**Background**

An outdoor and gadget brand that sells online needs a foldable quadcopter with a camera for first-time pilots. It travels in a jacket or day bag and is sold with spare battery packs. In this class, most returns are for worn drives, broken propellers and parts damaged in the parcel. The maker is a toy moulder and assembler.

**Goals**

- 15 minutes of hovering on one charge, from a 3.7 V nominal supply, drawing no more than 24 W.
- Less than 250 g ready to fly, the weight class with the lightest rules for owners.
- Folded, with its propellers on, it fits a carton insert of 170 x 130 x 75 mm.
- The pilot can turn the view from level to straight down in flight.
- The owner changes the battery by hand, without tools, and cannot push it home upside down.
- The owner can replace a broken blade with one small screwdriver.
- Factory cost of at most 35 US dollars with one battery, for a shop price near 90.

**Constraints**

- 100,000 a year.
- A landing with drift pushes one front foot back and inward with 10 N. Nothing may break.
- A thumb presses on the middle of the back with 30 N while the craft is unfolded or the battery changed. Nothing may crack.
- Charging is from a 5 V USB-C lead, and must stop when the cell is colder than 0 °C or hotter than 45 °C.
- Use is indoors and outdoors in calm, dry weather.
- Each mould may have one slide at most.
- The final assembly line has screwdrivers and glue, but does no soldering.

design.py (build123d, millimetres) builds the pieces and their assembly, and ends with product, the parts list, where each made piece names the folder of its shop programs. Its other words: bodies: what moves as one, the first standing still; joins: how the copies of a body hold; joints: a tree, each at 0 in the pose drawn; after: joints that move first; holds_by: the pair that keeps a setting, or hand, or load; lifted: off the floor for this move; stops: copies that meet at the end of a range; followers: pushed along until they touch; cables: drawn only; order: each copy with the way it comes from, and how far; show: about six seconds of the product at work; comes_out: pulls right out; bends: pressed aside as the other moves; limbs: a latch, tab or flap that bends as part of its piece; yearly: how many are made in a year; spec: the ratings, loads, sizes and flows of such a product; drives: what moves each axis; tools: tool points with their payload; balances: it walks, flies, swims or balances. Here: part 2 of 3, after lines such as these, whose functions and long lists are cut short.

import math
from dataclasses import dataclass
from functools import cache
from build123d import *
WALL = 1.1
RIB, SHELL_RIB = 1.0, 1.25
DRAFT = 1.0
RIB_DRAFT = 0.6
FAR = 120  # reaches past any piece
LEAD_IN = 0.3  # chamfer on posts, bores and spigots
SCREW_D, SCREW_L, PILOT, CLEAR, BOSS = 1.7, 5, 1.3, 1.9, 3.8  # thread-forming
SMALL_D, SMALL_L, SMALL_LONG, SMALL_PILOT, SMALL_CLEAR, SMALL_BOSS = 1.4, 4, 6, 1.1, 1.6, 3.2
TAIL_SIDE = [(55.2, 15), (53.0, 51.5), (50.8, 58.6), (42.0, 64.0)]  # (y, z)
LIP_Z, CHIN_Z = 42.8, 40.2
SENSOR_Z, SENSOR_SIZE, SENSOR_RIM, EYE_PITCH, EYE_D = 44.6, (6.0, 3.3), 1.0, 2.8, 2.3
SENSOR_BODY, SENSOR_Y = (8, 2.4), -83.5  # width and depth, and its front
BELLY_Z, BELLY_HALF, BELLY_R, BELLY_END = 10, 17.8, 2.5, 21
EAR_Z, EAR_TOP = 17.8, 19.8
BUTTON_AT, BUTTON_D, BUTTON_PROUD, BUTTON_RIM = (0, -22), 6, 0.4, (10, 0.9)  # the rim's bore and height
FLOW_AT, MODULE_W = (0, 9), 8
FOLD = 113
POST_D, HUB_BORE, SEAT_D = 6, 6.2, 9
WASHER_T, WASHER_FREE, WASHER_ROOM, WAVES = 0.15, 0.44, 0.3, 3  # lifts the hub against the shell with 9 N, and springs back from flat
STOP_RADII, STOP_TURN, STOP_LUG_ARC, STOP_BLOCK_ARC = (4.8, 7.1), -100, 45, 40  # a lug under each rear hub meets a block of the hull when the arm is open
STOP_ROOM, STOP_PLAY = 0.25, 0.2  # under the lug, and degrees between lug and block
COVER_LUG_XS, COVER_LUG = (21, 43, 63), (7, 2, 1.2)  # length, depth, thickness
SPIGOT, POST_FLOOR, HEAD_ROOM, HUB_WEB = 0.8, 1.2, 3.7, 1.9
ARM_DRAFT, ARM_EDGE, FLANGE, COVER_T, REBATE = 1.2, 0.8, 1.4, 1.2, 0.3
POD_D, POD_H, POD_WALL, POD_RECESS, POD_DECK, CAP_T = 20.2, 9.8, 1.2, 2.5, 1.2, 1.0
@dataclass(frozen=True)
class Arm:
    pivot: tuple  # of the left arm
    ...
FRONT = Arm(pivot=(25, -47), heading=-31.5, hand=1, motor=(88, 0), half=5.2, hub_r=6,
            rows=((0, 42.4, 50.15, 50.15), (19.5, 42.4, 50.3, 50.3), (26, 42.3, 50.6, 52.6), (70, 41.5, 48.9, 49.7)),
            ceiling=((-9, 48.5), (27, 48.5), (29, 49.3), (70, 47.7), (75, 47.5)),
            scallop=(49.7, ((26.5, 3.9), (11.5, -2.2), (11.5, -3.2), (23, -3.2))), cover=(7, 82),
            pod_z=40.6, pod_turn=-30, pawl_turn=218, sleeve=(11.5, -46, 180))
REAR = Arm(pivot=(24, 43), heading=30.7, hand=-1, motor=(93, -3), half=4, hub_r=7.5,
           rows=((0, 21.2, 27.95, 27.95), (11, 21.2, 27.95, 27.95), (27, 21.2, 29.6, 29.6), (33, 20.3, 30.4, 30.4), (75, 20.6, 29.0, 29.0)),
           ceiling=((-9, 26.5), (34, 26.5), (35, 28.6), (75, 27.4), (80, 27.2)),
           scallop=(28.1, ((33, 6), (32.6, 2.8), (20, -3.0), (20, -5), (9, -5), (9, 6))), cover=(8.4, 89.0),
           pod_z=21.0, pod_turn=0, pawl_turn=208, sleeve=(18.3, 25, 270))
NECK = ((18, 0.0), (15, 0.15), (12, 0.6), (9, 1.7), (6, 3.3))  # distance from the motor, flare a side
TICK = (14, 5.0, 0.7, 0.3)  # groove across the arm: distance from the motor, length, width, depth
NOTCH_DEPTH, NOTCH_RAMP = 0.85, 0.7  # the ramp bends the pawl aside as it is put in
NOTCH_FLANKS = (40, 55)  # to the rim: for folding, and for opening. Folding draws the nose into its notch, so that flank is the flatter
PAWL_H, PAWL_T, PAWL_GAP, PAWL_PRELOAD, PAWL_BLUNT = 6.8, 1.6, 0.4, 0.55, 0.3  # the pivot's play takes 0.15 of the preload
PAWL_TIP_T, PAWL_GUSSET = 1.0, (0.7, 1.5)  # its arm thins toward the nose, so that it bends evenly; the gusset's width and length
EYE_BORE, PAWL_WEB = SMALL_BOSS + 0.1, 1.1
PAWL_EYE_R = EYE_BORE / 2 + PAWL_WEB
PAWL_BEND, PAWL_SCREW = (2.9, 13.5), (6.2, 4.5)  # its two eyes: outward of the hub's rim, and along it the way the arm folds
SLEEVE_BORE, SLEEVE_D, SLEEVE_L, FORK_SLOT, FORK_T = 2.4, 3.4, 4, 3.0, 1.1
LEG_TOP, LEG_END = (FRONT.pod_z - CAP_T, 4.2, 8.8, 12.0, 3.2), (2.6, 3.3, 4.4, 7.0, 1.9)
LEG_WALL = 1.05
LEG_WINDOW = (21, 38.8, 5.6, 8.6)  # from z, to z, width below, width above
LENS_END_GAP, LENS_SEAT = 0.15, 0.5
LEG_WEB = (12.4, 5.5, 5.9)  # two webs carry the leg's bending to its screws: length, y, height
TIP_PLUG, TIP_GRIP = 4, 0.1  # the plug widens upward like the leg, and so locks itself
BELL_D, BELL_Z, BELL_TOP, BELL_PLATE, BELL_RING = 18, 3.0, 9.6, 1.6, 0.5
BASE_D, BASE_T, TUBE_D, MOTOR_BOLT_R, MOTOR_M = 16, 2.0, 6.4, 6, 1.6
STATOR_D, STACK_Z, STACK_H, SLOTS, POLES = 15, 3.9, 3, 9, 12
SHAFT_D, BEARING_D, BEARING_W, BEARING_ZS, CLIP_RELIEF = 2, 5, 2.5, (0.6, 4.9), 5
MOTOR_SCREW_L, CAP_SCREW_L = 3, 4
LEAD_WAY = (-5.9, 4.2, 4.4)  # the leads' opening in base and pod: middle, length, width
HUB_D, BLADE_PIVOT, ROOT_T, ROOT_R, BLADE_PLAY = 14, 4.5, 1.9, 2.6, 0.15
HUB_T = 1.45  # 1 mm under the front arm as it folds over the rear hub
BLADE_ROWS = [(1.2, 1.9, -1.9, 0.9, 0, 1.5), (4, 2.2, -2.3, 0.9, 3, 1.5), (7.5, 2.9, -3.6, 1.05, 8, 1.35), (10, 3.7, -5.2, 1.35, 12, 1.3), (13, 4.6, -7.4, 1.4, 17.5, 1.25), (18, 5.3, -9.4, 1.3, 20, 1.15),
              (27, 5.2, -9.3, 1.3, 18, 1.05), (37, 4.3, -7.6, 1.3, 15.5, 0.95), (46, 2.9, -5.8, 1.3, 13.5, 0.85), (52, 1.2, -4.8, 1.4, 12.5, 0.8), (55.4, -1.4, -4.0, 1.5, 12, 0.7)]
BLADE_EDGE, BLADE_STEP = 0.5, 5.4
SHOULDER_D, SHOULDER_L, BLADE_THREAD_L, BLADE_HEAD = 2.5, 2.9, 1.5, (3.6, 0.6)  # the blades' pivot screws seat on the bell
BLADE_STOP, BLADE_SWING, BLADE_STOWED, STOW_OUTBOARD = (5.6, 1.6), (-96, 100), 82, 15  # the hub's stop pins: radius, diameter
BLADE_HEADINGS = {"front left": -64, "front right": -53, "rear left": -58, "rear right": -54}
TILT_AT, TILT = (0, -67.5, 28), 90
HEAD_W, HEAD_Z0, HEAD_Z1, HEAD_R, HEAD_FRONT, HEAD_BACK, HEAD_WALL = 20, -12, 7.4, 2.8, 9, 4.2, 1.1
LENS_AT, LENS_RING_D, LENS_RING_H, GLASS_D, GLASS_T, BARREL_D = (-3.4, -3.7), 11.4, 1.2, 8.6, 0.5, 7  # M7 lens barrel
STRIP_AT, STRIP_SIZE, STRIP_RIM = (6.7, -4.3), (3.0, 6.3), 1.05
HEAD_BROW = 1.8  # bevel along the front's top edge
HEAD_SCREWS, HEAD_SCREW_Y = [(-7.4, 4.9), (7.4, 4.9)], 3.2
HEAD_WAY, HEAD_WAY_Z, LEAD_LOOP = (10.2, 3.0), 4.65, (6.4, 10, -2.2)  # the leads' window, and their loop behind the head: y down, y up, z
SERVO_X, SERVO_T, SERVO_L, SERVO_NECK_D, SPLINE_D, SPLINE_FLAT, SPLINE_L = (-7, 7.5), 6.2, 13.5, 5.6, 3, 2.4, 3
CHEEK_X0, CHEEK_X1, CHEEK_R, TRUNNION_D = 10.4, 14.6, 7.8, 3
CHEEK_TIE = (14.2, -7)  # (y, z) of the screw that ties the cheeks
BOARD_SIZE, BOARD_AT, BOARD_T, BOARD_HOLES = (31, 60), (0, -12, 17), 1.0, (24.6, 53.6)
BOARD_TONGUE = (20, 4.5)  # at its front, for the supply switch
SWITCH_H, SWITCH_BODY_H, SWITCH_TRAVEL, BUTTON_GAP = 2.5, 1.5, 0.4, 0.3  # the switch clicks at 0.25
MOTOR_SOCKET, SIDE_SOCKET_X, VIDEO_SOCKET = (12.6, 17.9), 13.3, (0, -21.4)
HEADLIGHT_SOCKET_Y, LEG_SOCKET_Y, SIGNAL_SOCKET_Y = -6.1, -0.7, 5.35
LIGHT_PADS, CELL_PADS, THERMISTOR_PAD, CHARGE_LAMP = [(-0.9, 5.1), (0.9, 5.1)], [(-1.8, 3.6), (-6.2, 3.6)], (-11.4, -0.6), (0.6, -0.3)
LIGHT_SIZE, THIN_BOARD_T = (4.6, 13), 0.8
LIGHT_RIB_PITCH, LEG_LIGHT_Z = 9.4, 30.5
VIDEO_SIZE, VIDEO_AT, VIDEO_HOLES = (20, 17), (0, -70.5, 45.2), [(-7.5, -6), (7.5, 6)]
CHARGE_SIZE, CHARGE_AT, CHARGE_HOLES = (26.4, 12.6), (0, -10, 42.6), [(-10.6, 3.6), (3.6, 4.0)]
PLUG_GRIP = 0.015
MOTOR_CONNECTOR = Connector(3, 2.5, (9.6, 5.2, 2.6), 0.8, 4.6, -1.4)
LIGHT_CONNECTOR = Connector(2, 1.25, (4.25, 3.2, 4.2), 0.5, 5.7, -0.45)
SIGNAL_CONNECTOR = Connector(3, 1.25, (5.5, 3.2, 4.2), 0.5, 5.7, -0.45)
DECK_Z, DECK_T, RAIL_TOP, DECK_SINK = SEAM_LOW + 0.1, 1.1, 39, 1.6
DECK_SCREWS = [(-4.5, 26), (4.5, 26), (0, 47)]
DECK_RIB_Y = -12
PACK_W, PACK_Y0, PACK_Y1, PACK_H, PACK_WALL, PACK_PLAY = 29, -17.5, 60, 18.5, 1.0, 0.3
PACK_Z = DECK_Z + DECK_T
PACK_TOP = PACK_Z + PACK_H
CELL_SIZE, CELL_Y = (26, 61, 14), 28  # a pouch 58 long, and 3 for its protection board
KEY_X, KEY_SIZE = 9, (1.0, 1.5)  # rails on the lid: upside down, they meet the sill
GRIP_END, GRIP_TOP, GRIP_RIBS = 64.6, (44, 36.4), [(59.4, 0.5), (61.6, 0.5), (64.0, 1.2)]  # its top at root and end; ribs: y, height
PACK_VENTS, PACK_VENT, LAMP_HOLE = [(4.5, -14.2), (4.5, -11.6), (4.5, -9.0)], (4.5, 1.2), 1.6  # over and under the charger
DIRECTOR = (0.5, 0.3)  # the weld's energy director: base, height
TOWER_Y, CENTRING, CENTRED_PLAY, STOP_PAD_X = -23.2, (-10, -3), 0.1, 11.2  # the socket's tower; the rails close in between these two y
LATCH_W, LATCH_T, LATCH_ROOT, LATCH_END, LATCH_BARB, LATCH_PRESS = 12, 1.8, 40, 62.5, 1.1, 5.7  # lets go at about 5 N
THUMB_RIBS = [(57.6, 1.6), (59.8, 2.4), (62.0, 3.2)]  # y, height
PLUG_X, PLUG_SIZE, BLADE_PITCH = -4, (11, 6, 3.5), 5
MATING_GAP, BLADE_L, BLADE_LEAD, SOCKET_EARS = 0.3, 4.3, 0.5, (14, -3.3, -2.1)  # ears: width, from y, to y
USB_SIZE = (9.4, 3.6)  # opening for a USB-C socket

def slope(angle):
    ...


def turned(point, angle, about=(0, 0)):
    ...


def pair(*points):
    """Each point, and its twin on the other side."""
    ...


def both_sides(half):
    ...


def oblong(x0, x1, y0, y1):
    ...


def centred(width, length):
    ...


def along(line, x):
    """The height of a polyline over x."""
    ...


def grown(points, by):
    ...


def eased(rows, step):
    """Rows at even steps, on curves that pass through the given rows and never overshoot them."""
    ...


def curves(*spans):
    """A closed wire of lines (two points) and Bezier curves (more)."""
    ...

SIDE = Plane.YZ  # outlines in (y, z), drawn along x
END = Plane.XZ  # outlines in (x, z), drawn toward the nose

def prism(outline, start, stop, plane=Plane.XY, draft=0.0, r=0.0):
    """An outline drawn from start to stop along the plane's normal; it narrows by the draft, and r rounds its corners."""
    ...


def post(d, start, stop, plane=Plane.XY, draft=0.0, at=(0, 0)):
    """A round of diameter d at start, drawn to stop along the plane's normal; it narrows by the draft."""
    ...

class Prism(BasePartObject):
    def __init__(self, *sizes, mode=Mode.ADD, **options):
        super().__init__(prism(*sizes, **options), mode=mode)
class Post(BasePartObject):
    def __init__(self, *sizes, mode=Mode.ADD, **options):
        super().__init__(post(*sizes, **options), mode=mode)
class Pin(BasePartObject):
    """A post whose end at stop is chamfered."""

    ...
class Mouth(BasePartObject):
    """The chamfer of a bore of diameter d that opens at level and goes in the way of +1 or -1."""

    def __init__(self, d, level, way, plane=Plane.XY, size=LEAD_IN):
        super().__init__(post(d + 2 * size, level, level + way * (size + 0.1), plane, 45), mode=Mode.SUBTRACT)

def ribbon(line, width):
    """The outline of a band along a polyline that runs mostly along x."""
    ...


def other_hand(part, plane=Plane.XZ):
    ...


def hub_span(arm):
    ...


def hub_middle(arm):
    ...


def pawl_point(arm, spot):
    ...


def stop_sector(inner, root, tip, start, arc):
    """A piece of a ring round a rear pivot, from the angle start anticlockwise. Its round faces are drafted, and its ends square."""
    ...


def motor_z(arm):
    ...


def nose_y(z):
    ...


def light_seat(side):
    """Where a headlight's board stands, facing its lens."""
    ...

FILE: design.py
# ---------------------------------------------------------------- Arms
def arm_section(x, y0, y1, bottom, top0, top1):
    """Across the arm: drafted sides and rounded top edges."""
    lean0, lean1, rise = (top0 - bottom) * slope(ARM_DRAFT), (top1 - bottom) * slope(ARM_DRAFT), (top1 - top0) / (y1 - y0) * ARM_EDGE
    edge = ARM_EDGE * slope(ARM_DRAFT)
    net = [(y0, bottom), (y0 + lean0 - edge, top0 - ARM_EDGE), (y0 + lean0, top0), (y0 + lean0 + ARM_EDGE, top0 + rise),
           (y1 - lean1 - ARM_EDGE, top1 - rise), (y1 - lean1, top1), (y1 - lean1 + edge, top1 - ARM_EDGE), (y1, bottom)]
    points = [(x, *p) for p in net]
    return curves(points[0:2], points[1:4], points[3:5], points[4:7], points[6:8], [points[7], points[0]])


def arm_bottom(arm):
    return [(-9, arm.rows[0][1]), *((x, bottom) for x, bottom, *_ in arm.rows[1:]), (arm.motor[0] - NECK[-1][0], arm.pod_z + 0.1)]


@cache
def arm_skin(arm):
    """The arm's outside: beam, flared neck and motor pod."""
    length, offset = arm.motor
    _, _, top0, top1 = arm.rows[-1]
    share = [(POD_D / 2 - arm.half + side * offset) / (POD_D / 2 - FRONT.half) for side in (-1, 1)]
    neck = [arm_section(length - back, -arm.half - flare * min(share[0], 1), arm.half + flare * min(share[1], 1) ** 1.5, along(arm_bottom(arm), length - back),
                        *(top - 0.035 * (NECK[0][0] - back) for top in (top0, top1))) for back, flare in NECK]
    with BuildPart() as pod:
        Post(POD_D, arm.pod_z, arm.pod_z + POD_H, draft=ARM_DRAFT, at=arm.motor)
        chamfer(pod.edges().filter_by(GeomType.CIRCLE).sort_by(Axis.Z)[-1], 0.55)
    with BuildPart() as skin:
        add(Solid.make_loft([arm_section(x, -arm.half, arm.half, *heights) for x, *heights in arm.rows], ruled=True))
        add([Solid.make_loft(neck), pod.part])
    return skin.part


def channel_outline(arm, start, by=0.0):
    """The wire channel from the side, as far as the pod."""
    floor = [(x, z + FLANGE) for x, z in arm_bottom(arm)[1:-1]]
    deck, end = motor_z(arm) - POD_DECK + 0.15, arm.cover[1] - REBATE
    outline = [(start, arm.rows[0][1] + FLANGE), *floor, (end, arm.pod_z + FLANGE + 0.1), (end, deck), (arm.motor[0] - POD_D / 2 - 1, deck), *reversed(arm.ceiling[1:]), (start, arm.ceiling[0][1])]
    return grown([p for p in outline if p[0] >= start], by)


@cache
def arm_hollow(arm):
    """Wire channel, the gap between the hub's rings and the cover's rebate: all open toward +y."""
    web, hub_web = arm.half - WALL - 0.1, arm.hub_r - HUB_WEB
    gap_z, pod_z = (arm.rows[0][1] + FLANGE + 0.2, arm.ceiling[0][1] - 0.2), (arm.pod_z + FLANGE - REBATE + 0.05, motor_z(arm) - POD_DECK)
    with BuildPart() as rebate:
        Prism(channel_outline(arm, arm.cover[0] + REBATE, REBATE), 0, -30, END)
        add(Pos(0, -COVER_T) * arm_skin(arm), mode=Mode.SUBTRACT)
    with BuildPart() as hollow:
        Prism(channel_outline(arm, 2, -(web + arm.half) * slope(RIB_DRAFT)), web, -30, END, draft=-RIB_DRAFT)
        Prism(oblong(-12, POST_D / 2 + 0.6, *gap_z), hub_web, -30, END, draft=-RIB_DRAFT)
        Prism(oblong(-11, -POST_D / 2, gap_z[0] + 0.1, gap_z[1] - 0.1), arm.hub_r + 1, 0, END, draft=-RIB_DRAFT)
        Prism(oblong(arm.cover[1] - 4.5, arm.cover[1] + 0.05, *pod_z), -arm.motor[1] - 2, -30, END, draft=-RIB_DRAFT)
        add(rebate.part)
    return hollow.part


def vee(tip, back):
    """A V that points to -x, from its tip back to x = back."""
    folding, opening = ((back - tip) / slope(flank) for flank in NOTCH_FLANKS)
    return [(tip, 0), (back, -folding), (back, opening)]


def hub_notches(arm):
    """Where the pawl drops in, open and folded."""
    first, (z0, z1) = arm.hand * (arm.pawl_turn - arm.heading), hub_span(arm)
    notch = prism(vee(arm.hub_r - NOTCH_DEPTH, arm.hub_r + 1), z0, z1 + 1, draft=-RIB_DRAFT)
    ramp = prism(vee(arm.hub_r - NOTCH_DEPTH, arm.hub_r + 1), z1 - NOTCH_RAMP, z1 + 0.1, draft=-33)
    return [cutter.rotate(Axis.Z, angle) for angle in (first, first - FOLD) for cutter in (notch, ramp)]


def motor_screws():
    """Round the pod: the first lies above the leg, the other two also hold leg or cap."""
    return [turned((MOTOR_BOLT_R, 0), angle) for angle in (0, 120, 240)]


def pod_place(arm):
    return Pos(*arm.motor) * Rot(0, 0, arm.pod_turn)


@cache
def build_arm(arm):
    (hub_z0, hub_z1), seat = hub_span(arm), motor_z(arm)
    with BuildPart() as beam:
        add(arm_skin(arm))
        Post(2 * arm.hub_r, hub_z0, hub_z1, draft=RIB_DRAFT)
        Prism(arm.scallop[1], arm.scallop[0], arm.scallop[0] + 4, draft=-8, mode=Mode.SUBTRACT)
        back, length, width, depth = TICK
        with Locations((arm.motor[0] - back, 0, sum(arm.rows[-1][2:]) / 2 - depth - (0.3 if arm is FRONT else 0.1))):
            Prism(centred(width, length), 0, 2, mode=Mode.SUBTRACT)
        add(arm_hollow(arm), mode=Mode.SUBTRACT)
        Post(HUB_BORE, hub_z0 - 1, hub_z1 + 1, mode=Mode.SUBTRACT)
        Mouth(HUB_BORE, hub_z0, 1)
        add(hub_notches(arm), mode=Mode.SUBTRACT)
        if arm is REAR:  # the open stop's lug
            add(stop_sector(STOP_RADII[0], hub_z0, EAR_Z + WALL + STOP_ROOM, STOP_TURN, STOP_LUG_ARC))
        with Locations(pod_place(arm)):
            Post(BASE_D + 0.4, seat, seat + POD_RECESS + 1, draft=-DRAFT, mode=Mode.SUBTRACT)
            Post(POD_D - 2 * POD_WALL, arm.pod_z - 0.1, seat - POD_DECK, draft=ARM_DRAFT, mode=Mode.SUBTRACT)
            Post(CLIP_RELIEF, seat - POD_DECK - 1, seat + 1, mode=Mode.SUBTRACT)
            for at in motor_screws():
                Post(MOTOR_M + 0.2, seat - POD_DECK - 1, seat + 1, at=at, mode=Mode.SUBTRACT)
            middle, length, width = LEAD_WAY
            Prism(oblong(middle - length / 2 + 0.5, middle + length / 2, -width / 2, width / 2), seat - POD_DECK - 1, seat + 1, r=0.8, mode=Mode.SUBTRACT)
    return beam.part


@cache
def build_cover(arm):
    with BuildPart() as cover:
        Prism(channel_outline(arm, arm.cover[0] + REBATE, REBATE - 0.08), 0, -30, END)
        add(arm_skin(arm), mode=Mode.INTERSECT)
        add(Pos(0, -COVER_T + 0.02) * arm_skin(arm), mode=Mode.SUBTRACT)
        length, depth, thickness = COVER_LUG
        floor, face = [(x, z + FLANGE) for x, z in arm_bottom(arm)], arm.half - COVER_T
        for x in COVER_LUG_XS:  # lugs push in along the channel's floor and ceiling: they hold the cover and lap its bond
            for side, inward in ((floor, 1), (arm.ceiling, -1)):
                line = [(end, along(side, end) + inward * (thickness / 2 + 0.03)) for end in (x - length / 2, x + length / 2)]
                Prism(ribbon(line, thickness), -face - 0.3, depth - face - LEAD_IN, END, draft=RIB_DRAFT)
                Prism(grown(ribbon(line, thickness), -0.02), depth - face - LEAD_IN, depth - face, END, draft=20)
    return cover.part


def make_front_left_arm():
    return build_arm(FRONT)


def make_front_right_arm():
    return other_hand(build_arm(FRONT))


def make_rear_right_arm():
    return build_arm(REAR)


def make_rear_left_arm():
    return other_hand(build_arm(REAR))


def make_front_left_cover():
    return build_cover(FRONT)


def make_front_right_cover():
    return other_hand(build_cover(FRONT))


def make_rear_right_cover():
    return build_cover(REAR)


def make_rear_left_cover():
    return other_hand(build_cover(REAR))


def make_detent_pawl():
    """Drawn unstrained about the hub's rim, with +x outward; turned over, it serves the other side."""
    back, heel, far = PAWL_GAP + PAWL_T, PAWL_GAP + PAWL_T + PAWL_GUSSET[0], PAWL_BEND[0] + PAWL_EYE_R
    (tip, _), low, high = vee(-NOTCH_DEPTH - PAWL_PRELOAD, PAWL_GAP)
    land, root = vee(tip, tip + PAWL_BLUNT)[:0:-1], PAWL_BEND[1] - PAWL_EYE_R
    with BuildPart() as pawl:
        Prism([*land, low, (PAWL_GAP + PAWL_TIP_T, low[1]), (back, root - PAWL_GUSSET[1]), (heel, root), (heel, PAWL_BEND[1]), (PAWL_GAP, PAWL_BEND[1]), high], 0, PAWL_H / 2, draft=RIB_DRAFT)
        Prism(oblong(far - PAWL_T, far, PAWL_SCREW[1], PAWL_BEND[1]), 0, PAWL_H / 2, draft=RIB_DRAFT)
        with Locations(PAWL_BEND, PAWL_SCREW):
            Prism([turned((PAWL_EYE_R, PAWL_EYE_R * slope(22.5)), 45 * k) for k in range(8)], 0, PAWL_H / 2, draft=RIB_DRAFT)
        Prism([(tip, PAWL_H / 2 - 2 * LEAD_IN), (tip + 2 * LEAD_IN, PAWL_H / 2), (tip, PAWL_H / 2)], -2, 2, END, mode=Mode.SUBTRACT)
        with Locations(PAWL_BEND, PAWL_SCREW):
            Post(EYE_BORE, PAWL_WEB / 2, PAWL_H, mode=Mode.SUBTRACT)
            Mouth(EYE_BORE, PAWL_H / 2, -1)
            Post(SMALL_CLEAR, 0, PAWL_H, mode=Mode.SUBTRACT)
        mirror(about=Plane.XY)
    return pawl.part


# ---------------------------------------------------------------- Legs and pod caps; z = 0 under the pod, +x outward
CAP_SEAT = POD_H - POD_RECESS - POD_DECK  # the caps' bosses bear under the pod's deck
CAP_HEAD_Z = CAP_SEAT - 1.0


def cap_bores():
    return [post(HEAD_ROOM - 0.3, CAP_HEAD_Z, -4, draft=-RIB_DRAFT, at=at) for at in motor_screws()[1:]]


@cache
def cap_plate():
    with BuildPart() as cap:
        Post(POD_D - 0.5, 0, -CAP_T)
        chamfer(cap.edges().sort_by(Axis.Z)[0], 0.4)
        with BuildSketch():  # spigot, open toward the wires
            Circle(POD_D / 2 - POD_WALL - 0.1)
            Circle(POD_D / 2 - POD_WALL - 0.1 - RIB, mode=Mode.SUBTRACT)
            Polygon(oblong(-POD_D, POD_D, -5.4, 5.4), align=None, mode=Mode.SUBTRACT)
        extrude(amount=0.9)
        with Locations(motor_screws()[1:]):
            Post(HEAD_ROOM + 1.4, CAP_SEAT, 0, draft=-RIB_DRAFT)
            Post(MOTOR_M + 0.2, 0, CAP_SEAT, mode=Mode.SUBTRACT)
    return cap.part


def make_pod_cap():
    with BuildPart() as cap:
        add(cap_plate())
        with Locations((3, 0)):  # low skid
            Prism(centred(6, 10), -CAP_T, -CAP_T - 1.1, draft=20, r=2)
            Prism(centred(4, 8), 0, -CAP_T, draft=20, r=1, mode=Mode.SUBTRACT)
        add(cap_bores(), mode=Mode.SUBTRACT)
    return cap.part


def leg_section(z):
    """Middle, depth, width and corner of the leg at the height z over the floor."""
    return [along([(LEG_END[0], low), (LEG_TOP[0], high)], z) for low, high in zip(LEG_END[1:], LEG_TOP[1:])]


@cache
def leg_body(inset=0.0, z0=LEG_END[0], z1=LEG_TOP[0]):
    with BuildPart() as body:
        for z in (z0, z1):
            middle, depth, width, corner = leg_section(z)
            with BuildSketch(Plane.XY.offset(z - FRONT.pod_z)):
                with Locations((middle, 0)):
                    RectangleRounded(depth - 2 * inset, width - 2 * inset, corner - inset)
        loft(ruled=True)
    return body.part


def leg_room(inset=LEG_WALL):
    return leg_body(inset, LEG_END[0] - 1, FRONT.pod_z + 0.1)


def leg_window(by=0.0):
    """Stepped: the lens lies on a ledge at its sides and foot."""
    z0, z1, low, high = LEG_WINDOW

    def opening(ledge):
        outline = both_sides([(low / 2 - ledge, z0 + ledge - FRONT.pod_z), (high / 2 - ledge, z1 - ledge / 5 - FRONT.pod_z)])
        return prism(grown(outline, by), LEG_TOP[1] + 0.3, 30, SIDE, draft=-DRAFT, r=1.0 - ledge + by)

    return (opening(0) - leg_body(LENS_SEAT + by)) + opening(LENS_SEAT)


@cache
def make_front_leg():
    length, y, height = LEG_WEB
    foot = spot(leg_light_seat(), 0, -LIGHT_SIZE[1] / 2, 0)
    with BuildPart() as room:
        add(leg_room())
        Prism(oblong(0, foot.X + 0.45, -RIB / 2, RIB / 2), foot.Z - 0.02, -FRONT.pod_z, draft=-RIB_DRAFT, mode=Mode.SUBTRACT)  # ledge under the light board
    with BuildPart() as leg:
        add([cap_plate(), leg_body()])
        with Locations((0, y), (0, -y)):
            Prism(centred(length, RIB), 0, height, draft=RIB_DRAFT)
        add([room.part, leg_window(), *cap_bores()], mode=Mode.SUBTRACT)
        with Locations(motor_screws()[1:]):
            Post(MOTOR_M + 0.2, 0, CAP_SEAT, mode=Mode.SUBTRACT)
    return leg.part


@cache
def make_leg_lens():
    with BuildPart() as lens:
        add(leg_body(-0.1))
        add(leg_window(-0.03), mode=Mode.INTERSECT)
        split(bisect_by=Plane.XY.offset(LEG_WINDOW[1] - LENS_END_GAP - FRONT.pod_z), keep=Keep.BOTTOM)
        add(leg_room(), mode=Mode.SUBTRACT)
    return lens.part


def make_leg_tip():
    with BuildPart() as tip:
        add(leg_body(0.1, 0, LEG_END[0]))
        fillet(tip.edges().group_by(Axis.Z)[0], 0.8)
        add(leg_body(LEG_WALL - TIP_GRIP, LEG_END[0], LEG_END[0] + TIP_PLUG))
    return tip.part


def leg_light_seat():
    """The light board lies on the inside of the leg's back."""
    back = lambda z: leg_section(z)[0] - leg_section(z)[1] / 2 + LEG_WALL
    lean = math.degrees(math.atan(back(0) - back(1)))
    return Pos(back(LEG_LIGHT_Z) + 0.03, 0, LEG_LIGHT_Z - FRONT.pod_z) * Rot(0, 90 - lean, 0) * Rot(0, 0, 90)


# ---------------------------------------------------------------- Propellers; z = 0 on the bell
def blade_lines(row, reach=0.0):
    """A section's leading edge, middle and trailing edge on its camber line."""
    x, lead, trail, height, pitch, _ = row
    camber = 0.07 * (lead - trail) * min(pitch / 8, 1)
    at = lambda y, lift=0.0: Vector(x, y, height + y * slope(pitch) + lift)
    return at(lead), at(0.62 * lead + 0.38 * trail, camber), at(trail)


@cache
def make_anticlockwise_blade():
    sections = []
    for row in eased(BLADE_ROWS, BLADE_STEP):
        lead, middle, trail = blade_lines(row)
        edge, belly = Vector(0, 0, BLADE_EDGE / 2), Vector(0, 0, row[-1] - BLADE_EDGE / 2)
        sections.append(curves([lead + edge, middle + belly, trail + edge], [trail + edge, trail - edge], [trail - edge, middle - belly, lead - edge], [lead - edge, lead + edge]))
    with BuildPart() as blade:
        add(Solid.make_loft(sections))
        Post(2 * ROOT_R, 0, ROOT_T)
        Post(SHOULDER_D + 0.2, -1, ROOT_T + 1, mode=Mode.SUBTRACT)
        Mouth(SHOULDER_D + 0.2, ROOT_T, -1)
    return blade.part


def make_clockwise_blade():
    return other_hand(make_anticlockwise_blade())


HUB_Z = ROOT_T + BLADE_PLAY


def make_propeller_hub():
    with BuildPart() as hub:
        Post(HUB_D, HUB_Z, HUB_Z + HUB_T)
        chamfer(hub.edges().sort_by(Axis.Z)[-1], 0.25)
        with BuildSketch(Plane.XY.offset(HUB_Z + HUB_T)):
            Circle(2.1)
            Circle(1.2, mode=Mode.SUBTRACT)
        extrude(amount=-0.3, mode=Mode.SUBTRACT)
        Post(2 * (BLADE_PIVOT - ROOT_R - 0.15), 0, HUB_Z)
        Post(SHAFT_D + 0.05, 0, HUB_Z, mode=Mode.SUBTRACT)
        Mouth(SHAFT_D + 0.05, 0, 1, size=0.2)
        with PolarLocations(BLADE_STOP[0], 2, 90):  # the blades' stops, on which it also stands
            Post(BLADE_STOP[1], HUB_Z, 0)
        with PolarLocations(BLADE_PIVOT, 2), Locations((0, 0, HUB_Z + HUB_T)):
            CounterBoreHole(SHOULDER_D / 2 + 0.05, BLADE_HEAD[0] / 2 + 0.05, HUB_Z + HUB_T - SHOULDER_L)
    return hub.part

# ---------------------------------------------------------------- Bought motor
def make_motor_base():
    with BuildPart() as base:
        Post(BASE_D, 0, BASE_T)
        Post(TUBE_D, 0, BEARING_ZS[1] + BEARING_W)
        Post(BEARING_D - 0.8, 0, BELL_TOP, mode=Mode.SUBTRACT)
        Post(BEARING_D, 0, BEARING_ZS[0] + BEARING_W, mode=Mode.SUBTRACT)
        Post(BEARING_D, BEARING_ZS[1], BELL_TOP, mode=Mode.SUBTRACT)
        with Locations(motor_screws()):
            Post(MOTOR_M, 0, BASE_T, mode=Mode.SUBTRACT)
        middle, length, width = LEAD_WAY
        with PolarLocations(0, 3):  # for air, and one for the leads
            Prism(oblong(middle - length / 2 - 1, middle + length / 2, -width / 2, width / 2), 0, BASE_T, r=0.8, mode=Mode.SUBTRACT)
    return base.part


def make_motor_stator():
    with BuildPart() as stator:
        with BuildSketch(Plane.XY.offset(STACK_Z)):
            Circle(STATOR_D / 2)
            Circle(STATOR_D / 2 - 0.6, mode=Mode.SUBTRACT)
            with PolarLocations(STATOR_D / 2, SLOTS, 180 / SLOTS):
                Rectangle(2, 1.1, mode=Mode.SUBTRACT)
            with PolarLocations(STATOR_D / 2 - 2.3, SLOTS):
                Rectangle(4, 1.2)
            Circle(TUBE_D / 2 + 0.8)
            Circle(TUBE_D / 2, mode=Mode.SUBTRACT)
        extrude(amount=STACK_H)
    return stator.part


def make_motor_winding():
    with BuildPart() as winding:
        with PolarLocations(0, SLOTS):
            with Locations((0, 0, STACK_Z + STACK_H / 2)):
                Prism(centred(2.7, STACK_H + 1.6), 4.15, 6.7, SIDE, r=1.0)
                Prism(centred(1.2, STACK_H), 3, 8, SIDE, mode=Mode.SUBTRACT)
        with BuildSketch(Plane.XY.offset(STACK_Z - 1.0)):  # the links between the coils
            Circle(4.7)
            Circle(3.9, mode=Mode.SUBTRACT)
        extrude(amount=0.6)
    return winding.part


def make_motor_bell():
    under = BELL_TOP - BELL_PLATE
    with BuildPart() as bell:
        Post(BELL_D, BELL_Z, BELL_TOP)
        chamfer(bell.edges().sort_by(Axis.Z)[-1], 0.3)
        Post(BELL_D - 2 * BELL_RING, BELL_Z, under, mode=Mode.SUBTRACT)
        with BuildSketch(Plane.XY.offset(under)) as windows:
            Circle(7.6)
            Circle(4.0, mode=Mode.SUBTRACT)
            Rectangle(BELL_D, 4.4, mode=Mode.SUBTRACT)
            Rectangle(1.6, BELL_D, mode=Mode.SUBTRACT)
            fillet(windows.vertices(), 0.6)
            with PolarLocations(7.2, 2):  # balancing holes
                Circle(0.65)
            with PolarLocations(BLADE_PIVOT, 2):
                Circle(MOTOR_M / 2)
        extrude(amount=BELL_PLATE, mode=Mode.SUBTRACT)
        Pin(SHAFT_D, -0.5, BELL_TOP + 1.8)
        Post(SHAFT_D + 1, BEARING_ZS[1] + BEARING_W, under)
    return bell.part


def make_motor_magnets():
    with BuildPart() as magnets:
        with BuildSketch(Plane.XY.offset(STACK_Z - 0.3)):
            Circle(BELL_D / 2 - BELL_RING)
            Circle(STATOR_D / 2 + 0.2, mode=Mode.SUBTRACT)
            with PolarLocations(STATOR_D / 2, POLES):
                Rectangle(1.6, 0.7, mode=Mode.SUBTRACT)
        extrude(amount=STACK_H + 0.6)
    return magnets.part


def ring(bore, outside, height):
    with BuildPart() as part:
        with BuildSketch():
            Circle(outside / 2)
            Circle(bore / 2, mode=Mode.SUBTRACT)
        extrude(amount=height)
    return part.part


def make_motor_bearing():
    return ring(SHAFT_D + 0.02, BEARING_D, BEARING_W)


def make_motor_clip():
    with BuildPart() as clip:
        add(ring(SHAFT_D, 3.8, 0.4))
        Prism(oblong(0, 3, -0.7, 0.7), 0, 1, mode=Mode.SUBTRACT)
    return clip.part


def make_wave_washer():
    """Drawn as it sits under z = 0, squeezed from its free height."""
    rise = (WASHER_ROOM - WASHER_T) / 2

    def wave(d):
        return Edge.make_spline([Vector(*turned((d / 2, 0), a), rise * (math.cos(math.radians(WAVES * a)) - 1)) for a in range(0, 360, 15)], periodic=True)

    with BuildPart() as washer:
        add(Solid.extrude(Face.make_surface_from_curves(wave(HUB_BORE + 0.2), wave(SEAT_D)), (0, 0, -WASHER_T)))
    return washer.part


def make_wire_sleeve():
    return ring(SLEEVE_BORE, SLEEVE_D, SLEEVE_L)


# ---------------------------------------------------------------- Camera; the origin lies on the tilt axis
def head_outline(inset=0.0):
    return grown(oblong(-HEAD_W / 2, HEAD_W / 2, HEAD_Z0, HEAD_Z1), -inset)


def head_bores():
    return [post(SERVO_NECK_D + 0.1, SERVO_X[1], HEAD_W, SIDE), post(TRUNNION_D + 0.2, SERVO_X[0], -HEAD_W, SIDE)]


def head_brow(inset=0.0):
    corner = [(-HEAD_FRONT - 3, HEAD_Z1 - HEAD_BROW - 3), (HEAD_BROW + 3 - HEAD_FRONT, HEAD_Z1 + 3), (-HEAD_FRONT - 3, HEAD_Z1 + 3)]
    return prism(grown(corner, inset), -HEAD_W, HEAD_W, SIDE)


def make_camera_front():
    floor = HEAD_FRONT - HEAD_WALL
    with BuildPart() as room:
        Prism(head_outline(HEAD_WALL), 0, floor, END, draft=DRAFT, r=HEAD_R - HEAD_WALL)
        add(head_brow(HEAD_WALL), mode=Mode.SUBTRACT)
    with BuildPart() as front:
        Prism(head_outline(), 0, HEAD_FRONT, END, draft=DRAFT, r=HEAD_R)
        chamfer(front.faces().sort_by(Axis.Y)[0].edges(), 0.6)
        add(room.part, mode=Mode.SUBTRACT)
        Post(LENS_RING_D, HEAD_FRONT, HEAD_FRONT + LENS_RING_H, END, draft=15, at=LENS_AT)
        Post(GLASS_D + 0.1, HEAD_FRONT + LENS_RING_H - GLASS_T - 0.1, FAR, END, at=LENS_AT, mode=Mode.SUBTRACT)
        Post(BARREL_D + 0.1, 0, FAR, END, at=LENS_AT, mode=Mode.SUBTRACT)
        with Locations((STRIP_AT[0], 0, STRIP_AT[1])):
            Prism(grown(centred(*STRIP_SIZE), STRIP_RIM), HEAD_FRONT - 0.3, HEAD_FRONT + 1, END, r=1.4)
            Prism(grown(centred(*STRIP_SIZE), 0.05), HEAD_FRONT, FAR, END, r=0.6, mode=Mode.SUBTRACT)
        for x in (3, 6):  # ribs that hold the servo
            Prism(oblong(x - RIB / 2, x + RIB / 2, HEAD_Z0 + 0.6, 1), SERVO_T / 2, floor + 0.3, END, draft=-RIB_DRAFT)
        for at in HEAD_SCREWS:
            Post(SMALL_BOSS, 0, floor + 0.1, END, draft=-RIB_DRAFT, at=at)
            Post(SMALL_PILOT, 0, 4.5, END, at=at, mode=Mode.SUBTRACT)
        add([head_brow(), *head_bores()], mode=Mode.SUBTRACT)
    return front.part


def make_camera_back():
    floor = -SERVO_T / 2
    with BuildPart() as back:
        Prism(head_outline(), 0, -HEAD_BACK, END, draft=DRAFT, r=HEAD_R)
        chamfer(back.faces().sort_by(Axis.Y)[-1].edges(), 0.6)
        Prism(head_outline(HEAD_WALL), 0, floor, END, draft=DRAFT, r=HEAD_R - HEAD_WALL, mode=Mode.SUBTRACT)
        for at in HEAD_SCREWS:
            Post(SMALL_BOSS + 0.2, 0, floor - 0.3, END, draft=-RIB_DRAFT, at=at)
            Post(SMALL_CLEAR, 0, -FAR, END, at=at, mode=Mode.SUBTRACT)
            Post(2.9, -HEAD_SCREW_Y, -FAR, END, at=at, mode=Mode.SUBTRACT)
        for x0, x1 in ((-HEAD_W / 2 + 0.6, SERVO_X[0] - 0.1), (SERVO_X[1] + 0.1, HEAD_W / 2 - 0.6)):  # stops at the servo's ends
            Prism(oblong(x0, x1, -7, -7 + WALL), floor + 2, floor - 0.3, END)
        with Locations((0, 0, HEAD_WAY_Z)):  # way for the leads
            Prism(centred(*HEAD_WAY), floor, -HEAD_BACK - 0.1, END, draft=-12, r=0.8, mode=Mode.SUBTRACT)
        add(head_bores(), mode=Mode.SUBTRACT)
    return back.part


def make_camera_window():
    with BuildPart() as window:
        with BuildSketch():
            RectangleRounded(*STRIP_SIZE, 0.55)
        extrude(amount=1.2)
    return window.part


def cheek_pilot(stop=CHIN_Z - TILT_AT[2]):
    return post(SMALL_PILOT, CHIN_Z - TILT_AT[2] - SMALL_L + 0.4, stop, at=((CHEEK_X0 + CHEEK_X1) / 2, 0))


@cache
def cheek_plate():
    """A drum on the tilt axis, with a neck up to the chin and an arm back to the tie."""
    top, (tie_y, tie_z) = CHIN_Z - TILT_AT[2], CHEEK_TIE
    with BuildPart() as cheek:
        Post(2 * CHEEK_R, CHEEK_X0, CHEEK_X1, SIDE, draft=DRAFT)
        chamfer(cheek.faces().sort_by(Axis.X)[-1].edges(), 0.7)
        Prism([(-2.6, 5), (2.6, 5), (3.4, top), (-3.4, top)], CHEEK_X0, CHEEK_X1 - 0.2, SIDE, draft=RIB_DRAFT)
        Prism([(4.2, -4.2), (tie_y - 1, tie_z - 1.4), (tie_y, tie_z + 1.6), (5.6, -1.2)], CHEEK_X0, CHEEK_X0 + 2.4, SIDE)
        Post(4.8, CHEEK_X0, CHEEK_X1 - 0.6, SIDE, draft=DRAFT, at=CHEEK_TIE)
        Post(2 * (CHEEK_R - 1.3), CHEEK_X0, CHEEK_X1 - WALL, SIDE, draft=DRAFT, mode=Mode.SUBTRACT)
        add(cheek_pilot(), mode=Mode.SUBTRACT)
    return cheek.part


def spline_shape(play, x0, x1):
    with BuildPart() as spline:
        with BuildSketch(SIDE.offset(x0)):
            Circle(SPLINE_D / 2 + play)
            Rectangle(SPLINE_FLAT + 2 * play, 2 * SPLINE_D, mode=Mode.INTERSECT)
        extrude(amount=x1 - x0)
    return spline.part


def make_left_cheek():
    with BuildPart() as cheek:
        add(cheek_plate())
        Post(SPLINE_D + 2.2, CHEEK_X0, CHEEK_X1 - 0.5, SIDE, draft=-DRAFT)
        add(spline_shape(0.02, CHEEK_X0, CHEEK_X0 + SPLINE_L), mode=Mode.SUBTRACT)  # keys the servo's output
        Mouth(SPLINE_D, CHEEK_X0, 1, SIDE)
        Post(SMALL_BOSS, -CHEEK_X0, CHEEK_X0, SIDE, draft=-RIB_DRAFT, at=CHEEK_TIE)
        Post(SMALL_PILOT, -CHEEK_X0, -CHEEK_X0 + 4.5, SIDE, at=CHEEK_TIE, mode=Mode.SUBTRACT)
    return cheek.part


TIE_HEAD_X = -CHEEK_X0 - 2.6


def make_right_cheek():
    with BuildPart() as cheek:
        add(cheek_plate())
        mirror(about=Plane.YZ, mode=Mode.REPLACE)
        Post(TRUNNION_D + 0.6, -CHEEK_X0, -CHEEK_X1 + 0.5, SIDE, draft=-DRAFT)
        Post(TRUNNION_D, -CHEEK_X0, -HEAD_W / 2 + 2, SIDE)
        chamfer(cheek.faces().sort_by(Axis.X)[-1].edges(), 0.3)
        Post(SMALL_CLEAR, 0, -FAR, SIDE, at=CHEEK_TIE, mode=Mode.SUBTRACT)
        Post(2.9, TIE_HEAD_X, -FAR, SIDE, at=CHEEK_TIE, mode=Mode.SUBTRACT)
    return cheek.part


def make_servo_case():
    with BuildPart() as case:
        Prism(oblong(-SERVO_T / 2, SERVO_T / 2, SERVO_T / 2 - SERVO_L, SERVO_T / 2), *SERVO_X, SIDE, r=0.5)
        Post(SERVO_NECK_D, SERVO_X[1], HEAD_W / 2 + 0.1, SIDE)
        Post(SPLINE_D + 0.1, SERVO_X[1], HEAD_W, SIDE, mode=Mode.SUBTRACT)
    return case.part


def make_servo_output():
    with BuildPart() as output:
        Post(SPLINE_D, SERVO_X[1], CHEEK_X0, SIDE)
        add(spline_shape(0, CHEEK_X0, CHEEK_X0 + SPLINE_L - 0.2))
    return output.part


def camera_module(block, barrel_d, barrel):
    """Sensor block behind z = 0, lens barrel ahead of it."""
    with BuildPart() as module:
        Prism(centred(MODULE_W, MODULE_W), -block, 0)
        Post(barrel_d, 0, barrel)
        Post(barrel_d - 2.4, barrel, barrel - 0.5, draft=50, mode=Mode.SUBTRACT)
    return module.part


def make_main_camera():
    return camera_module(4, BARREL_D, HEAD_WALL + LENS_RING_H - GLASS_T - 0.2)


def make_flow_camera():
    return camera_module(3, BARREL_D - 2, WALL - 0.1)


def make_lens_glass():
    with BuildPart() as glass:
        Post(GLASS_D, 0, GLASS_T)
    return glass.part


def make_nose_sensor():
    """Its body lies behind z = 0 and stands on the chin; its snout reaches through the fascia's arch."""
    snout = SENSOR_Y - nose_y(SENSOR_Z) + 0.2
    with BuildPart() as sensor:
        Prism(oblong(-SENSOR_BODY[0] / 2, SENSOR_BODY[0] / 2, CHIN_Z + WALL - SENSOR_Z, SENSOR_SIZE[1] / 2), -SENSOR_BODY[1], 0)
        Prism(centred(*SENSOR_SIZE), 0, snout, r=SENSOR_SIZE[1] / 2 - 0.1)
        with GridLocations(EYE_PITCH, 1, 2, 1):
            Post(EYE_D, snout, snout + 0.6)
        fillet(sensor.edges().group_by(Axis.Z)[-1], 0.5)
    return sensor.part


# ---------------------------------------------------------------- Boards
def bare_board(size, thickness, corner, holes=(), hole_d=0):
    with BuildPart() as board:
        with BuildSketch():
            RectangleRounded(*size, corner)
            if holes:
                with Locations(holes):
                    Circle(hole_d / 2, mode=Mode.SUBTRACT)
        extrude(amount=thickness)
    return board.part


def make_main_board():
    with BuildPart() as board:
        with BuildSketch() as outline:
            Rectangle(*BOARD_SIZE)
            with Locations((0, -(BOARD_SIZE[1] + BOARD_TONGUE[1]) / 2)):
                Rectangle(*BOARD_TONGUE)
            fillet(outline.vertices(), 1)
            with GridLocations(*BOARD_HOLES, 2, 2):
                Circle(CLEAR / 2, mode=Mode.SUBTRACT)
        extrude(amount=BOARD_T)
    return board.part


def plug_outline(kind):
    """One corner is cut off: the plug goes in one way only."""
    (x0, y0), (x1, _), (_, y1), _ = grown(centred(*kind.size[:2]), -kind.wall)
    return [(x0, y0), (x1, y0), (x1, y1 - 0.8), (x1 - 0.8, y1), (x0, y1)]


def board_socket(kind):
    height = kind.size[2]
    with BuildPart() as socket:
        Prism(centred(*kind.size[:2]), 0, height)
        Prism(plug_outline(kind), kind.wall, height, mode=Mode.SUBTRACT)
        Prism(plug_outline(kind), height - LEAD_IN, height, draft=-35, mode=Mode.SUBTRACT)
    return socket.part


def lead_plug(kind):
    with BuildPart() as plug:
        Prism(grown(plug_outline(kind), PLUG_GRIP), kind.wall, kind.mated)
    return plug.part


def make_motor_socket():
    return board_socket(MOTOR_CONNECTOR)


def make_motor_plug():
    return lead_plug(MOTOR_CONNECTOR)


def make_light_socket():
    return board_socket(LIGHT_CONNECTOR)


def make_light_plug():
    return lead_plug(LIGHT_CONNECTOR)


def make_signal_socket():
    return board_socket(SIGNAL_CONNECTOR)


def make_signal_plug():
    return lead_plug(SIGNAL_CONNECTOR)


def make_charge_board():
    return bare_board(CHARGE_SIZE, THIN_BOARD_T, 1, CHARGE_HOLES, SMALL_CLEAR)


def make_light_board():
    return bare_board(LIGHT_SIZE, THIN_BOARD_T, 0.5)


def make_power_switch():
    with BuildPart() as switch:
        Prism(centred(5.1, 5.1), 0, SWITCH_BODY_H)
        Post(2.1, 0.5, SWITCH_BODY_H, mode=Mode.SUBTRACT)
    return switch.part


def make_switch_plunger():
    with BuildPart() as plunger:
        Post(2, 0.55 + SWITCH_TRAVEL, SWITCH_H)
    return plunger.part


def make_barometer_foam():
    with BuildPart() as foam:
        Prism(centred(5, 5), 0, 3)
        Prism(centred(3.4, 3.4), 0, 1.3, mode=Mode.SUBTRACT)
    return foam.part


def make_video_module():
    with BuildPart() as module:
        add(bare_board(VIDEO_SIZE, THIN_BOARD_T, 1, VIDEO_HOLES, SMALL_CLEAR))
        Prism(oblong(-4.5, 8, -7, 2.5), THIN_BOARD_T, THIN_BOARD_T + 1.8)  # shield can
        Prism(oblong(-8, 3.5, 4.5, 7.5), THIN_BOARD_T, THIN_BOARD_T + 1.2)  # ribbon sockets
    return module.part


# ---------------------------------------------------------------- Battery and deck
PLUG_Z = CHARGE_AT[2] + THIN_BOARD_T
LID_Z = PACK_TOP - PACK_WALL
DECK_HEAD_Z = DECK_Z + DECK_T - DECK_SINK
SOCKET_Y = PACK_Y0 - 0.1  # its mating face


def plug_notch(y0, y1):
    return prism(oblong(PLUG_X - PLUG_SIZE[0] / 2 - 0.05, PLUG_X + PLUG_SIZE[0] / 2 + 0.05, y0, y1), PLUG_Z, PACK_TOP + 2, draft=-RIB_DRAFT)


def case_inset(z):
    """How far the case's drafted walls stand inside its rim at the height z."""
    return (LID_Z - z) * slope(RIB_DRAFT)


def make_battery_deck():
    inner = PACK_W / 2 + PACK_PLAY - 0.1
    outer, close = inner + WALL + 0.2, PACK_W / 2 - case_inset(PACK_Z) + CENTRED_PLAY
    home = PACK_Y0 + case_inset(PACK_Z)  # the foot of the case's front wall
    face, (ears, ear_y0, ear_y1) = home - 0.3, SOCKET_EARS
    with BuildPart() as deck:
        Prism(oblong(-outer, outer, TOWER_Y, 50.5), DECK_Z, PLUG_Z, draft=RIB_DRAFT)
        Prism([(PACK_Y0 + 3, PLUG_Z), (CENTRING[0] + 2, RAIL_TOP), (FAR, RAIL_TOP), (FAR, PLUG_Z)], -FAR, FAR, SIDE, mode=Mode.SUBTRACT)
        Prism(both_sides([(close, face), (close, CENTRING[0]), (inner, CENTRING[1]), (inner, 60)]), PACK_Z, PLUG_Z + 1, draft=-RIB_DRAFT, mode=Mode.SUBTRACT)
        Prism(oblong(-inner, inner, TOWER_Y + WALL + 0.1, face - WALL - 0.1), DECK_Z, PLUG_Z - WALL, draft=RIB_DRAFT, mode=Mode.SUBTRACT)  # the tower is a box from rail to rail
        with Locations(pair((STOP_PAD_X, 0))):  # the case lands on these before the plug bottoms
            Prism(oblong(-1, 1, face - 0.6, home), PACK_Z, PLUG_Z, draft=RIB_DRAFT)
        with Locations((PLUG_X, 0)):  # two keepers, whose slots take the socket's ears
            Prism(oblong(-ears / 2 - 1.2, ears / 2 + 1.2, TOWER_Y + 0.6, face - 0.6), PLUG_Z, LID_Z, draft=RIB_DRAFT)
            Prism(oblong(-ears / 2 - 0.1, ears / 2 + 0.1, SOCKET_Y + ear_y0 - 0.03, SOCKET_Y + ear_y1 + 0.03), PLUG_Z, LID_Z, draft=-RIB_DRAFT, mode=Mode.SUBTRACT)
        add(plug_notch(TOWER_Y - 1, PACK_Y0), mode=Mode.SUBTRACT)
        Prism(oblong(-inner + 0.2, inner - 0.2, 50, 54.4), DECK_Z, PACK_Z)  # sill in the tail
        with Locations(*pair((inner + WALL + 0.5, DECK_RIB_Y))):  # wings that lie on the hull's ribs
            Prism(centred(2, 6), DECK_Z, PACK_Z)
        with Locations(DECK_SCREWS):
            Post(HEAD_ROOM + 2, DECK_Z - DECK_SINK, DECK_Z + 0.1)
            Post(HEAD_ROOM, DECK_HEAD_Z, PACK_Z, mode=Mode.SUBTRACT)
            Post(CLEAR, DECK_Z - DECK_SINK, PACK_Z, mode=Mode.SUBTRACT)
    return deck.part


def pack_outline(inset=0.0):
    return grown(oblong(-PACK_W / 2, PACK_W / 2, PACK_Y0, PACK_Y1), -inset)


def charge_screws():
    return [(CHARGE_AT[0] + x, CHARGE_AT[1] + y) for x, y in CHARGE_HOLES]


def case_notches():
    """In the rim: for the plug, for the charging socket, and room for the latch to dip."""
    return [plug_notch(PACK_Y0 - 1, PACK_Y0 + 2),
            Pos(PACK_W / 2, CHARGE_AT[1]) * prism(centred(4, USB_SIZE[0]), LID_Z - USB_SIZE[1] - 0.1, PACK_TOP, draft=-RIB_DRAFT),
            Pos(0, PACK_Y1) * prism(centred(LATCH_W + 2, 4), LID_Z - 2.5, PACK_TOP)]


def over_grip(drop=0.0):
    """All that lies above the grip's sloping top."""
    (root, end), y0 = (z - drop for z in GRIP_TOP), PACK_Y1 - 2
    return prism([(y0, root), (PACK_Y1, root), (GRIP_END, end), (FAR, end), (FAR, FAR), (y0, FAR)], -FAR, FAR, SIDE)


def pack_vents(z0, z1):
    return [Pos(*at) * prism(centred(*PACK_VENT), z0, z1, r=0.5) for at in PACK_VENTS]


def make_battery_case():
    with BuildPart() as grip:  # stands out of the tail for thumb and finger, and is hollow from below
        Prism(oblong(-PACK_W / 2, PACK_W / 2, PACK_Y1 - 3, GRIP_END), LID_Z, PACK_Z, draft=RIB_DRAFT)
        for y, height in GRIP_RIBS:
            Prism(oblong(-PACK_W / 2 - height, PACK_W / 2 + height, y - 0.6, y + 0.6), LID_Z, PACK_Z, draft=RIB_DRAFT)
        add(over_grip(), mode=Mode.SUBTRACT)
    with BuildPart() as hollow:
        Prism(oblong(1.2 - PACK_W / 2, PACK_W / 2 - 1.2, PACK_Y1, GRIP_END - 1.3), PACK_Z, LID_Z, draft=RIB_DRAFT)
        add(over_grip(2 * PACK_WALL), mode=Mode.SUBTRACT)
    with BuildPart() as case:
        Prism(pack_outline(), LID_Z, PACK_Z, draft=RIB_DRAFT, r=2)
        add(grip.part)
        add(hollow.part, mode=Mode.SUBTRACT)
        Prism(pack_outline(PACK_WALL), LID_Z, PACK_Z + PACK_WALL, draft=RIB_DRAFT, r=1, mode=Mode.SUBTRACT)
        x, y = charge_screws()[0]
        Prism(oblong(-PACK_W / 2 + 0.6, x, y - 1, y + 1), CHARGE_AT[2], PACK_Z + 0.5, draft=-RIB_DRAFT)  # joins the outer boss to the wall
        with Locations(charge_screws()):
            Post(SMALL_BOSS, CHARGE_AT[2], PACK_Z + 0.5, draft=-RIB_DRAFT)
            Post(SMALL_PILOT, CHARGE_AT[2], CHARGE_AT[2] - SMALL_L - 0.5, mode=Mode.SUBTRACT)
        add([*case_notches(), *pack_vents(PACK_Z, PACK_Z + PACK_WALL)[:2]], mode=Mode.SUBTRACT)
    return case.part


CATCH_Y = along([p[::-1] for p in TAIL_SIDE], PACK_TOP + LATCH_BARB) - WALL - 0.15  # just ahead of the tail wall's inside


def make_battery_lid():
    base, height = DIRECTOR
    with BuildPart() as director:  # as moulded; it melts into the case's rim
        for inset, lean, mode in (((PACK_WALL - base) / 2, 30, Mode.ADD), ((PACK_WALL + base) / 2, -30, Mode.SUBTRACT)):
            Prism(pack_outline(inset), LID_Z, LID_Z - height, draft=lean, r=2 - inset, mode=mode)
        add(case_notches(), mode=Mode.SUBTRACT)
    under = PACK_TOP - LATCH_T
    with BuildPart() as lid:
        Prism(pack_outline(), LID_Z, PACK_TOP, r=2)
        with Locations(*pair((PACK_W / 2 - PACK_WALL - 0.1 - RIB / 2, 16))):  # tongues that locate it for welding
            Prism(centred(RIB, 36), LID_Z, LID_Z - 1)
        Prism(oblong(PACK_WALL + 0.1 - PACK_W / 2, PACK_W / 2 - PACK_WALL - 0.1, LATCH_ROOT - 6, LATCH_ROOT + 6), LID_Z, under)  # the latch's root
        Prism([(LATCH_ROOT, PACK_TOP), (LATCH_ROOT, under), (CATCH_Y, under), (LATCH_END, LID_Z), (LATCH_END, PACK_TOP)], -LATCH_W / 2, LATCH_W / 2, SIDE)
        with Locations(*pair((LATCH_W / 2 + 0.55, 0))):  # frees the latch
            Prism(oblong(-0.55, 0.55, LATCH_ROOT, LATCH_END + 1), under, PACK_TOP, r=0.5, mode=Mode.SUBTRACT)
        Prism([(CATCH_Y - 4, PACK_TOP), (CATCH_Y, PACK_TOP), (CATCH_Y, PACK_TOP + LATCH_BARB), (CATCH_Y - 0.6, PACK_TOP + LATCH_BARB)], -LATCH_W / 2, LATCH_W / 2, SIDE)
        for y, rise in THUMB_RIBS:
            Prism(oblong(-LATCH_W / 2, LATCH_W / 2, y - WALL / 2, y + WALL / 2), PACK_TOP, PACK_TOP + rise, draft=DRAFT)
        with Locations(pair((KEY_X, 0))):
            Prism(oblong(-KEY_SIZE[0] / 2, KEY_SIZE[0] / 2, PACK_Y0 + 0.5, PACK_Y1 - 4), PACK_TOP, PACK_TOP + KEY_SIZE[1])
        add(pack_vents(LID_Z, PACK_TOP), mode=Mode.SUBTRACT)
        Post(LAMP_HOLE, LID_Z, PACK_TOP, at=turned(CHARGE_LAMP, 0, CHARGE_AT), mode=Mode.SUBTRACT)
        add(director.part)
    return lid.part


def make_battery_cell():
    with BuildPart() as cell:
        Box(*CELL_SIZE, align=(Align.CENTER, Align.CENTER, Align.MIN))
        fillet(cell.edges().filter_by(Axis.Y), 2)
    return cell.part


def contact_blade(x, thickness, y0, y1, draft=0.0):
    return prism(oblong(x - thickness / 2, x + thickness / 2, 1.0 - thickness / 2, PLUG_SIZE[2] - 1.0 + thickness / 2), -y0, -y1, END, draft=draft)


def make_battery_plug():
    """The mating face lies on y = 0."""
    with BuildPart() as plug:
        Prism(oblong(-PLUG_SIZE[0] / 2, PLUG_SIZE[0] / 2, 0, PLUG_SIZE[1]), 0, PLUG_SIZE[2])
        for x in (-BLADE_PITCH / 2, BLADE_PITCH / 2):  # slots with funnel mouths
            add([contact_blade(x, 0.66, 0, BLADE_L), contact_blade(x, 0.66 + 2 * BLADE_LEAD, 0, 0.9, draft=30)], mode=Mode.SUBTRACT)
    return plug.part


def make_battery_socket():
    with BuildPart() as socket:
        Prism(oblong(-PLUG_SIZE[0] / 2, PLUG_SIZE[0] / 2, -PLUG_SIZE[1], 0), 0, PLUG_SIZE[2])
        Prism(oblong(-SOCKET_EARS[0] / 2, SOCKET_EARS[0] / 2, *SOCKET_EARS[1:]), 0, PLUG_SIZE[2])
        for x in (-BLADE_PITCH / 2, BLADE_PITCH / 2):  # pointed blades
            add([contact_blade(x, 0.6, 0, BLADE_L - 0.6), contact_blade(x, 0.6, BLADE_L - 0.6, BLADE_L, draft=20)])
    return socket.part


# ---------------------------------------------------------------- Screws
def screw(d, length, head_d, head_h, tip_d, tip_l):
    """Pan head with a cross recess; the origin lies under the head."""
    with BuildPart() as part:
        with BuildSketch(END):
            Polygon((0, -length), (tip_d / 2, -length), (d / 2, tip_l - length), (d / 2, 0), (head_d / 2, 0), (head_d / 2, 0.55 * head_h), (0.34 * head_d, head_h), (0, head_h), align=None)
        revolve(axis=Axis.Z)
        with PolarLocations(0, 2, 0, 180):
            Prism(centred(0.55 * head_d, 0.14 * head_d), 0.4 * head_h, head_h, mode=Mode.SUBTRACT)
    return part.part


def make_shell_screw():
    return screw(SCREW_D, SCREW_L, 3.2, 1.4, 0.3, 1.36)


def make_small_screw():
    return screw(SMALL_D, SMALL_L, 2.7, 1.15, 0.3, 1.12)


def make_camera_screw():
    return screw(SMALL_D, SMALL_LONG, 2.7, 1.15, 0.3, 1.12)


def make_motor_screw():
    return screw(MOTOR_M, MOTOR_SCREW_L, 3.2, 1.3, 1.2, 0.2)


def make_pod_screw():
    return screw(MOTOR_M, CAP_SCREW_L, 3.2, 1.3, 1.2, 0.2)


def make_blade_screw():
    head_d, head_h = BLADE_HEAD
    with BuildPart() as part:
        Post(head_d, 0, head_h)
        Post(SHOULDER_D, 0, -SHOULDER_L)
        Pin(MOTOR_M, -SHOULDER_L, -SHOULDER_L - BLADE_THREAD_L)
        with PolarLocations(0, 2, 0, 180):
            Prism(centred(0.5 * head_d, 0.12 * head_d), -0.3, head_h, mode=Mode.SUBTRACT)
    return part.part


# ---------------------------------------------------------------- Where the pieces stand
def spot(place, *at):
    return (place * Pos(*at)).position


def side_socket(side, x, y):
    """On the main board, with its pins toward the edge."""
    return Pos(*BOARD_AT) * Pos(side * x, y, BOARD_T) * Rot(0, 0, side * 90)


@dataclass(frozen=True)
class Corner:
    name: str
    number: int
    arm: Arm
    side: int  # 1 left, -1 right
    spin: int  # 1 anticlockwise, seen from above

    @property
    def flip(self):
        return self.side * self.arm.hand

    @property
    def heading(self):
        return self.arm.heading if self.side > 0 else 180 - self.arm.heading

    @property
    def root(self):
        return Pos(self.side * self.arm.pivot[0], self.arm.pivot[1]) * Rot(0, 0, self.heading)

    @property
    def axis(self):
        return self.root * Pos(self.arm.motor[0], self.flip * self.arm.motor[1])

    @property
    def cap(self):
        return self.axis * Pos(0, 0, self.arm.pod_z) * Rot(0, 0, self.flip * self.arm.pod_turn)

    @property
    def motor(self):
        return self.cap * Pos(0, 0, POD_H - POD_RECESS)

    @property
    def rotor(self):
        return Pos(self.motor.position) * Rot(0, 0, BLADE_HEADINGS[self.name])

    def blade(self, k):
        return self.rotor * Rot(0, 0, 180 * k) * Pos(BLADE_PIVOT, 0, BELL_TOP)

    @property
    def pawl(self):
        x, y = pawl_point(self.arm, (0, 0))
        turn = Rot(0, 90 - 90 * self.side, 0) * Rot(0, 0, self.arm.pawl_turn) * Rot(90 - 90 * self.arm.hand, 0, 0)
        return Pos(self.side * x, y, hub_middle(self.arm)) * turn

    @property
    def sleeve(self):
        x, y, turn = self.arm.sleeve
        return Pos(self.side * x, y, hub_middle(self.arm)) * Rot(0, 0, turn if self.side > 0 else 180 - turn) * Rot(0, 90, 0)

    @property
    def socket(self):
        return side_socket(self.side, MOTOR_SOCKET[0], -self.arm.hand * MOTOR_SOCKET[1])

    def piece(self, kind):
        return f"{self.name.capitalize()} {kind}"


# Each rotor turns the way its arm folds, so that the motor's torque presses the arm against its open stop
CORNERS = [Corner("front left", 1, FRONT, 1, 1), Corner("front right", 2, FRONT, -1, -1), Corner("rear left", 3, REAR, 1, -1), Corner("rear right", 4, REAR, -1, 1)]
LEGGED, CAPPED = CORNERS[:2], CORNERS[2:]
UPWARD, FORWARD = Rot(180, 0, 0), Rot(90, 0, 0)  # a screw that points up; a piece whose +z looks ahead
HEAD, BOARD, CHARGER, VIDEO = Pos(*TILT_AT), Pos(*BOARD_AT), Pos(*CHARGE_AT), Pos(*VIDEO_AT)
LENS = HEAD * Pos(LENS_AT[0], HEAD_WALL - HEAD_FRONT, LENS_AT[1]) * FORWARD
SENSOR = Pos(0, SENSOR_Y, SENSOR_Z) * FORWARD
FLOW = Pos(*FLOW_AT, BELLY_Z + WALL) * UPWARD
SWITCH = Pos(*BUTTON_AT, BOARD_AT[2]) * UPWARD
SOCKET, PLUG = Pos(PLUG_X, SOCKET_Y, PLUG_Z), Pos(PLUG_X, SOCKET_Y + MATING_GAP, PLUG_Z)
LIGHTS = [*(c.cap * leg_light_seat() for c in LEGGED), light_seat(1), light_seat(-1)]
LIGHT_SOCKETS = [side_socket(side, SIDE_SOCKET_X, y) for y in (LEG_SOCKET_Y, HEADLIGHT_SOCKET_Y) for side in (1, -1)]
SIGNAL_SOCKETS = [*(side_socket(side, SIDE_SOCKET_X, SIGNAL_SOCKET_Y) for side in (1, -1)), BOARD * Pos(*VIDEO_SOCKET, BOARD_T)]  # servo, nose sensor, video

if __name__ == "__main__":
    base, stator, winding, bell, magnets = make_motor_base(), make_motor_stator(), make_motor_winding(), make_motor_bell(), make_motor_magnets()
    bearing, clip, hub, pawl, washer = make_motor_bearing(), make_motor_clip(), make_propeller_hub(), make_detent_pawl(), make_wave_washer()
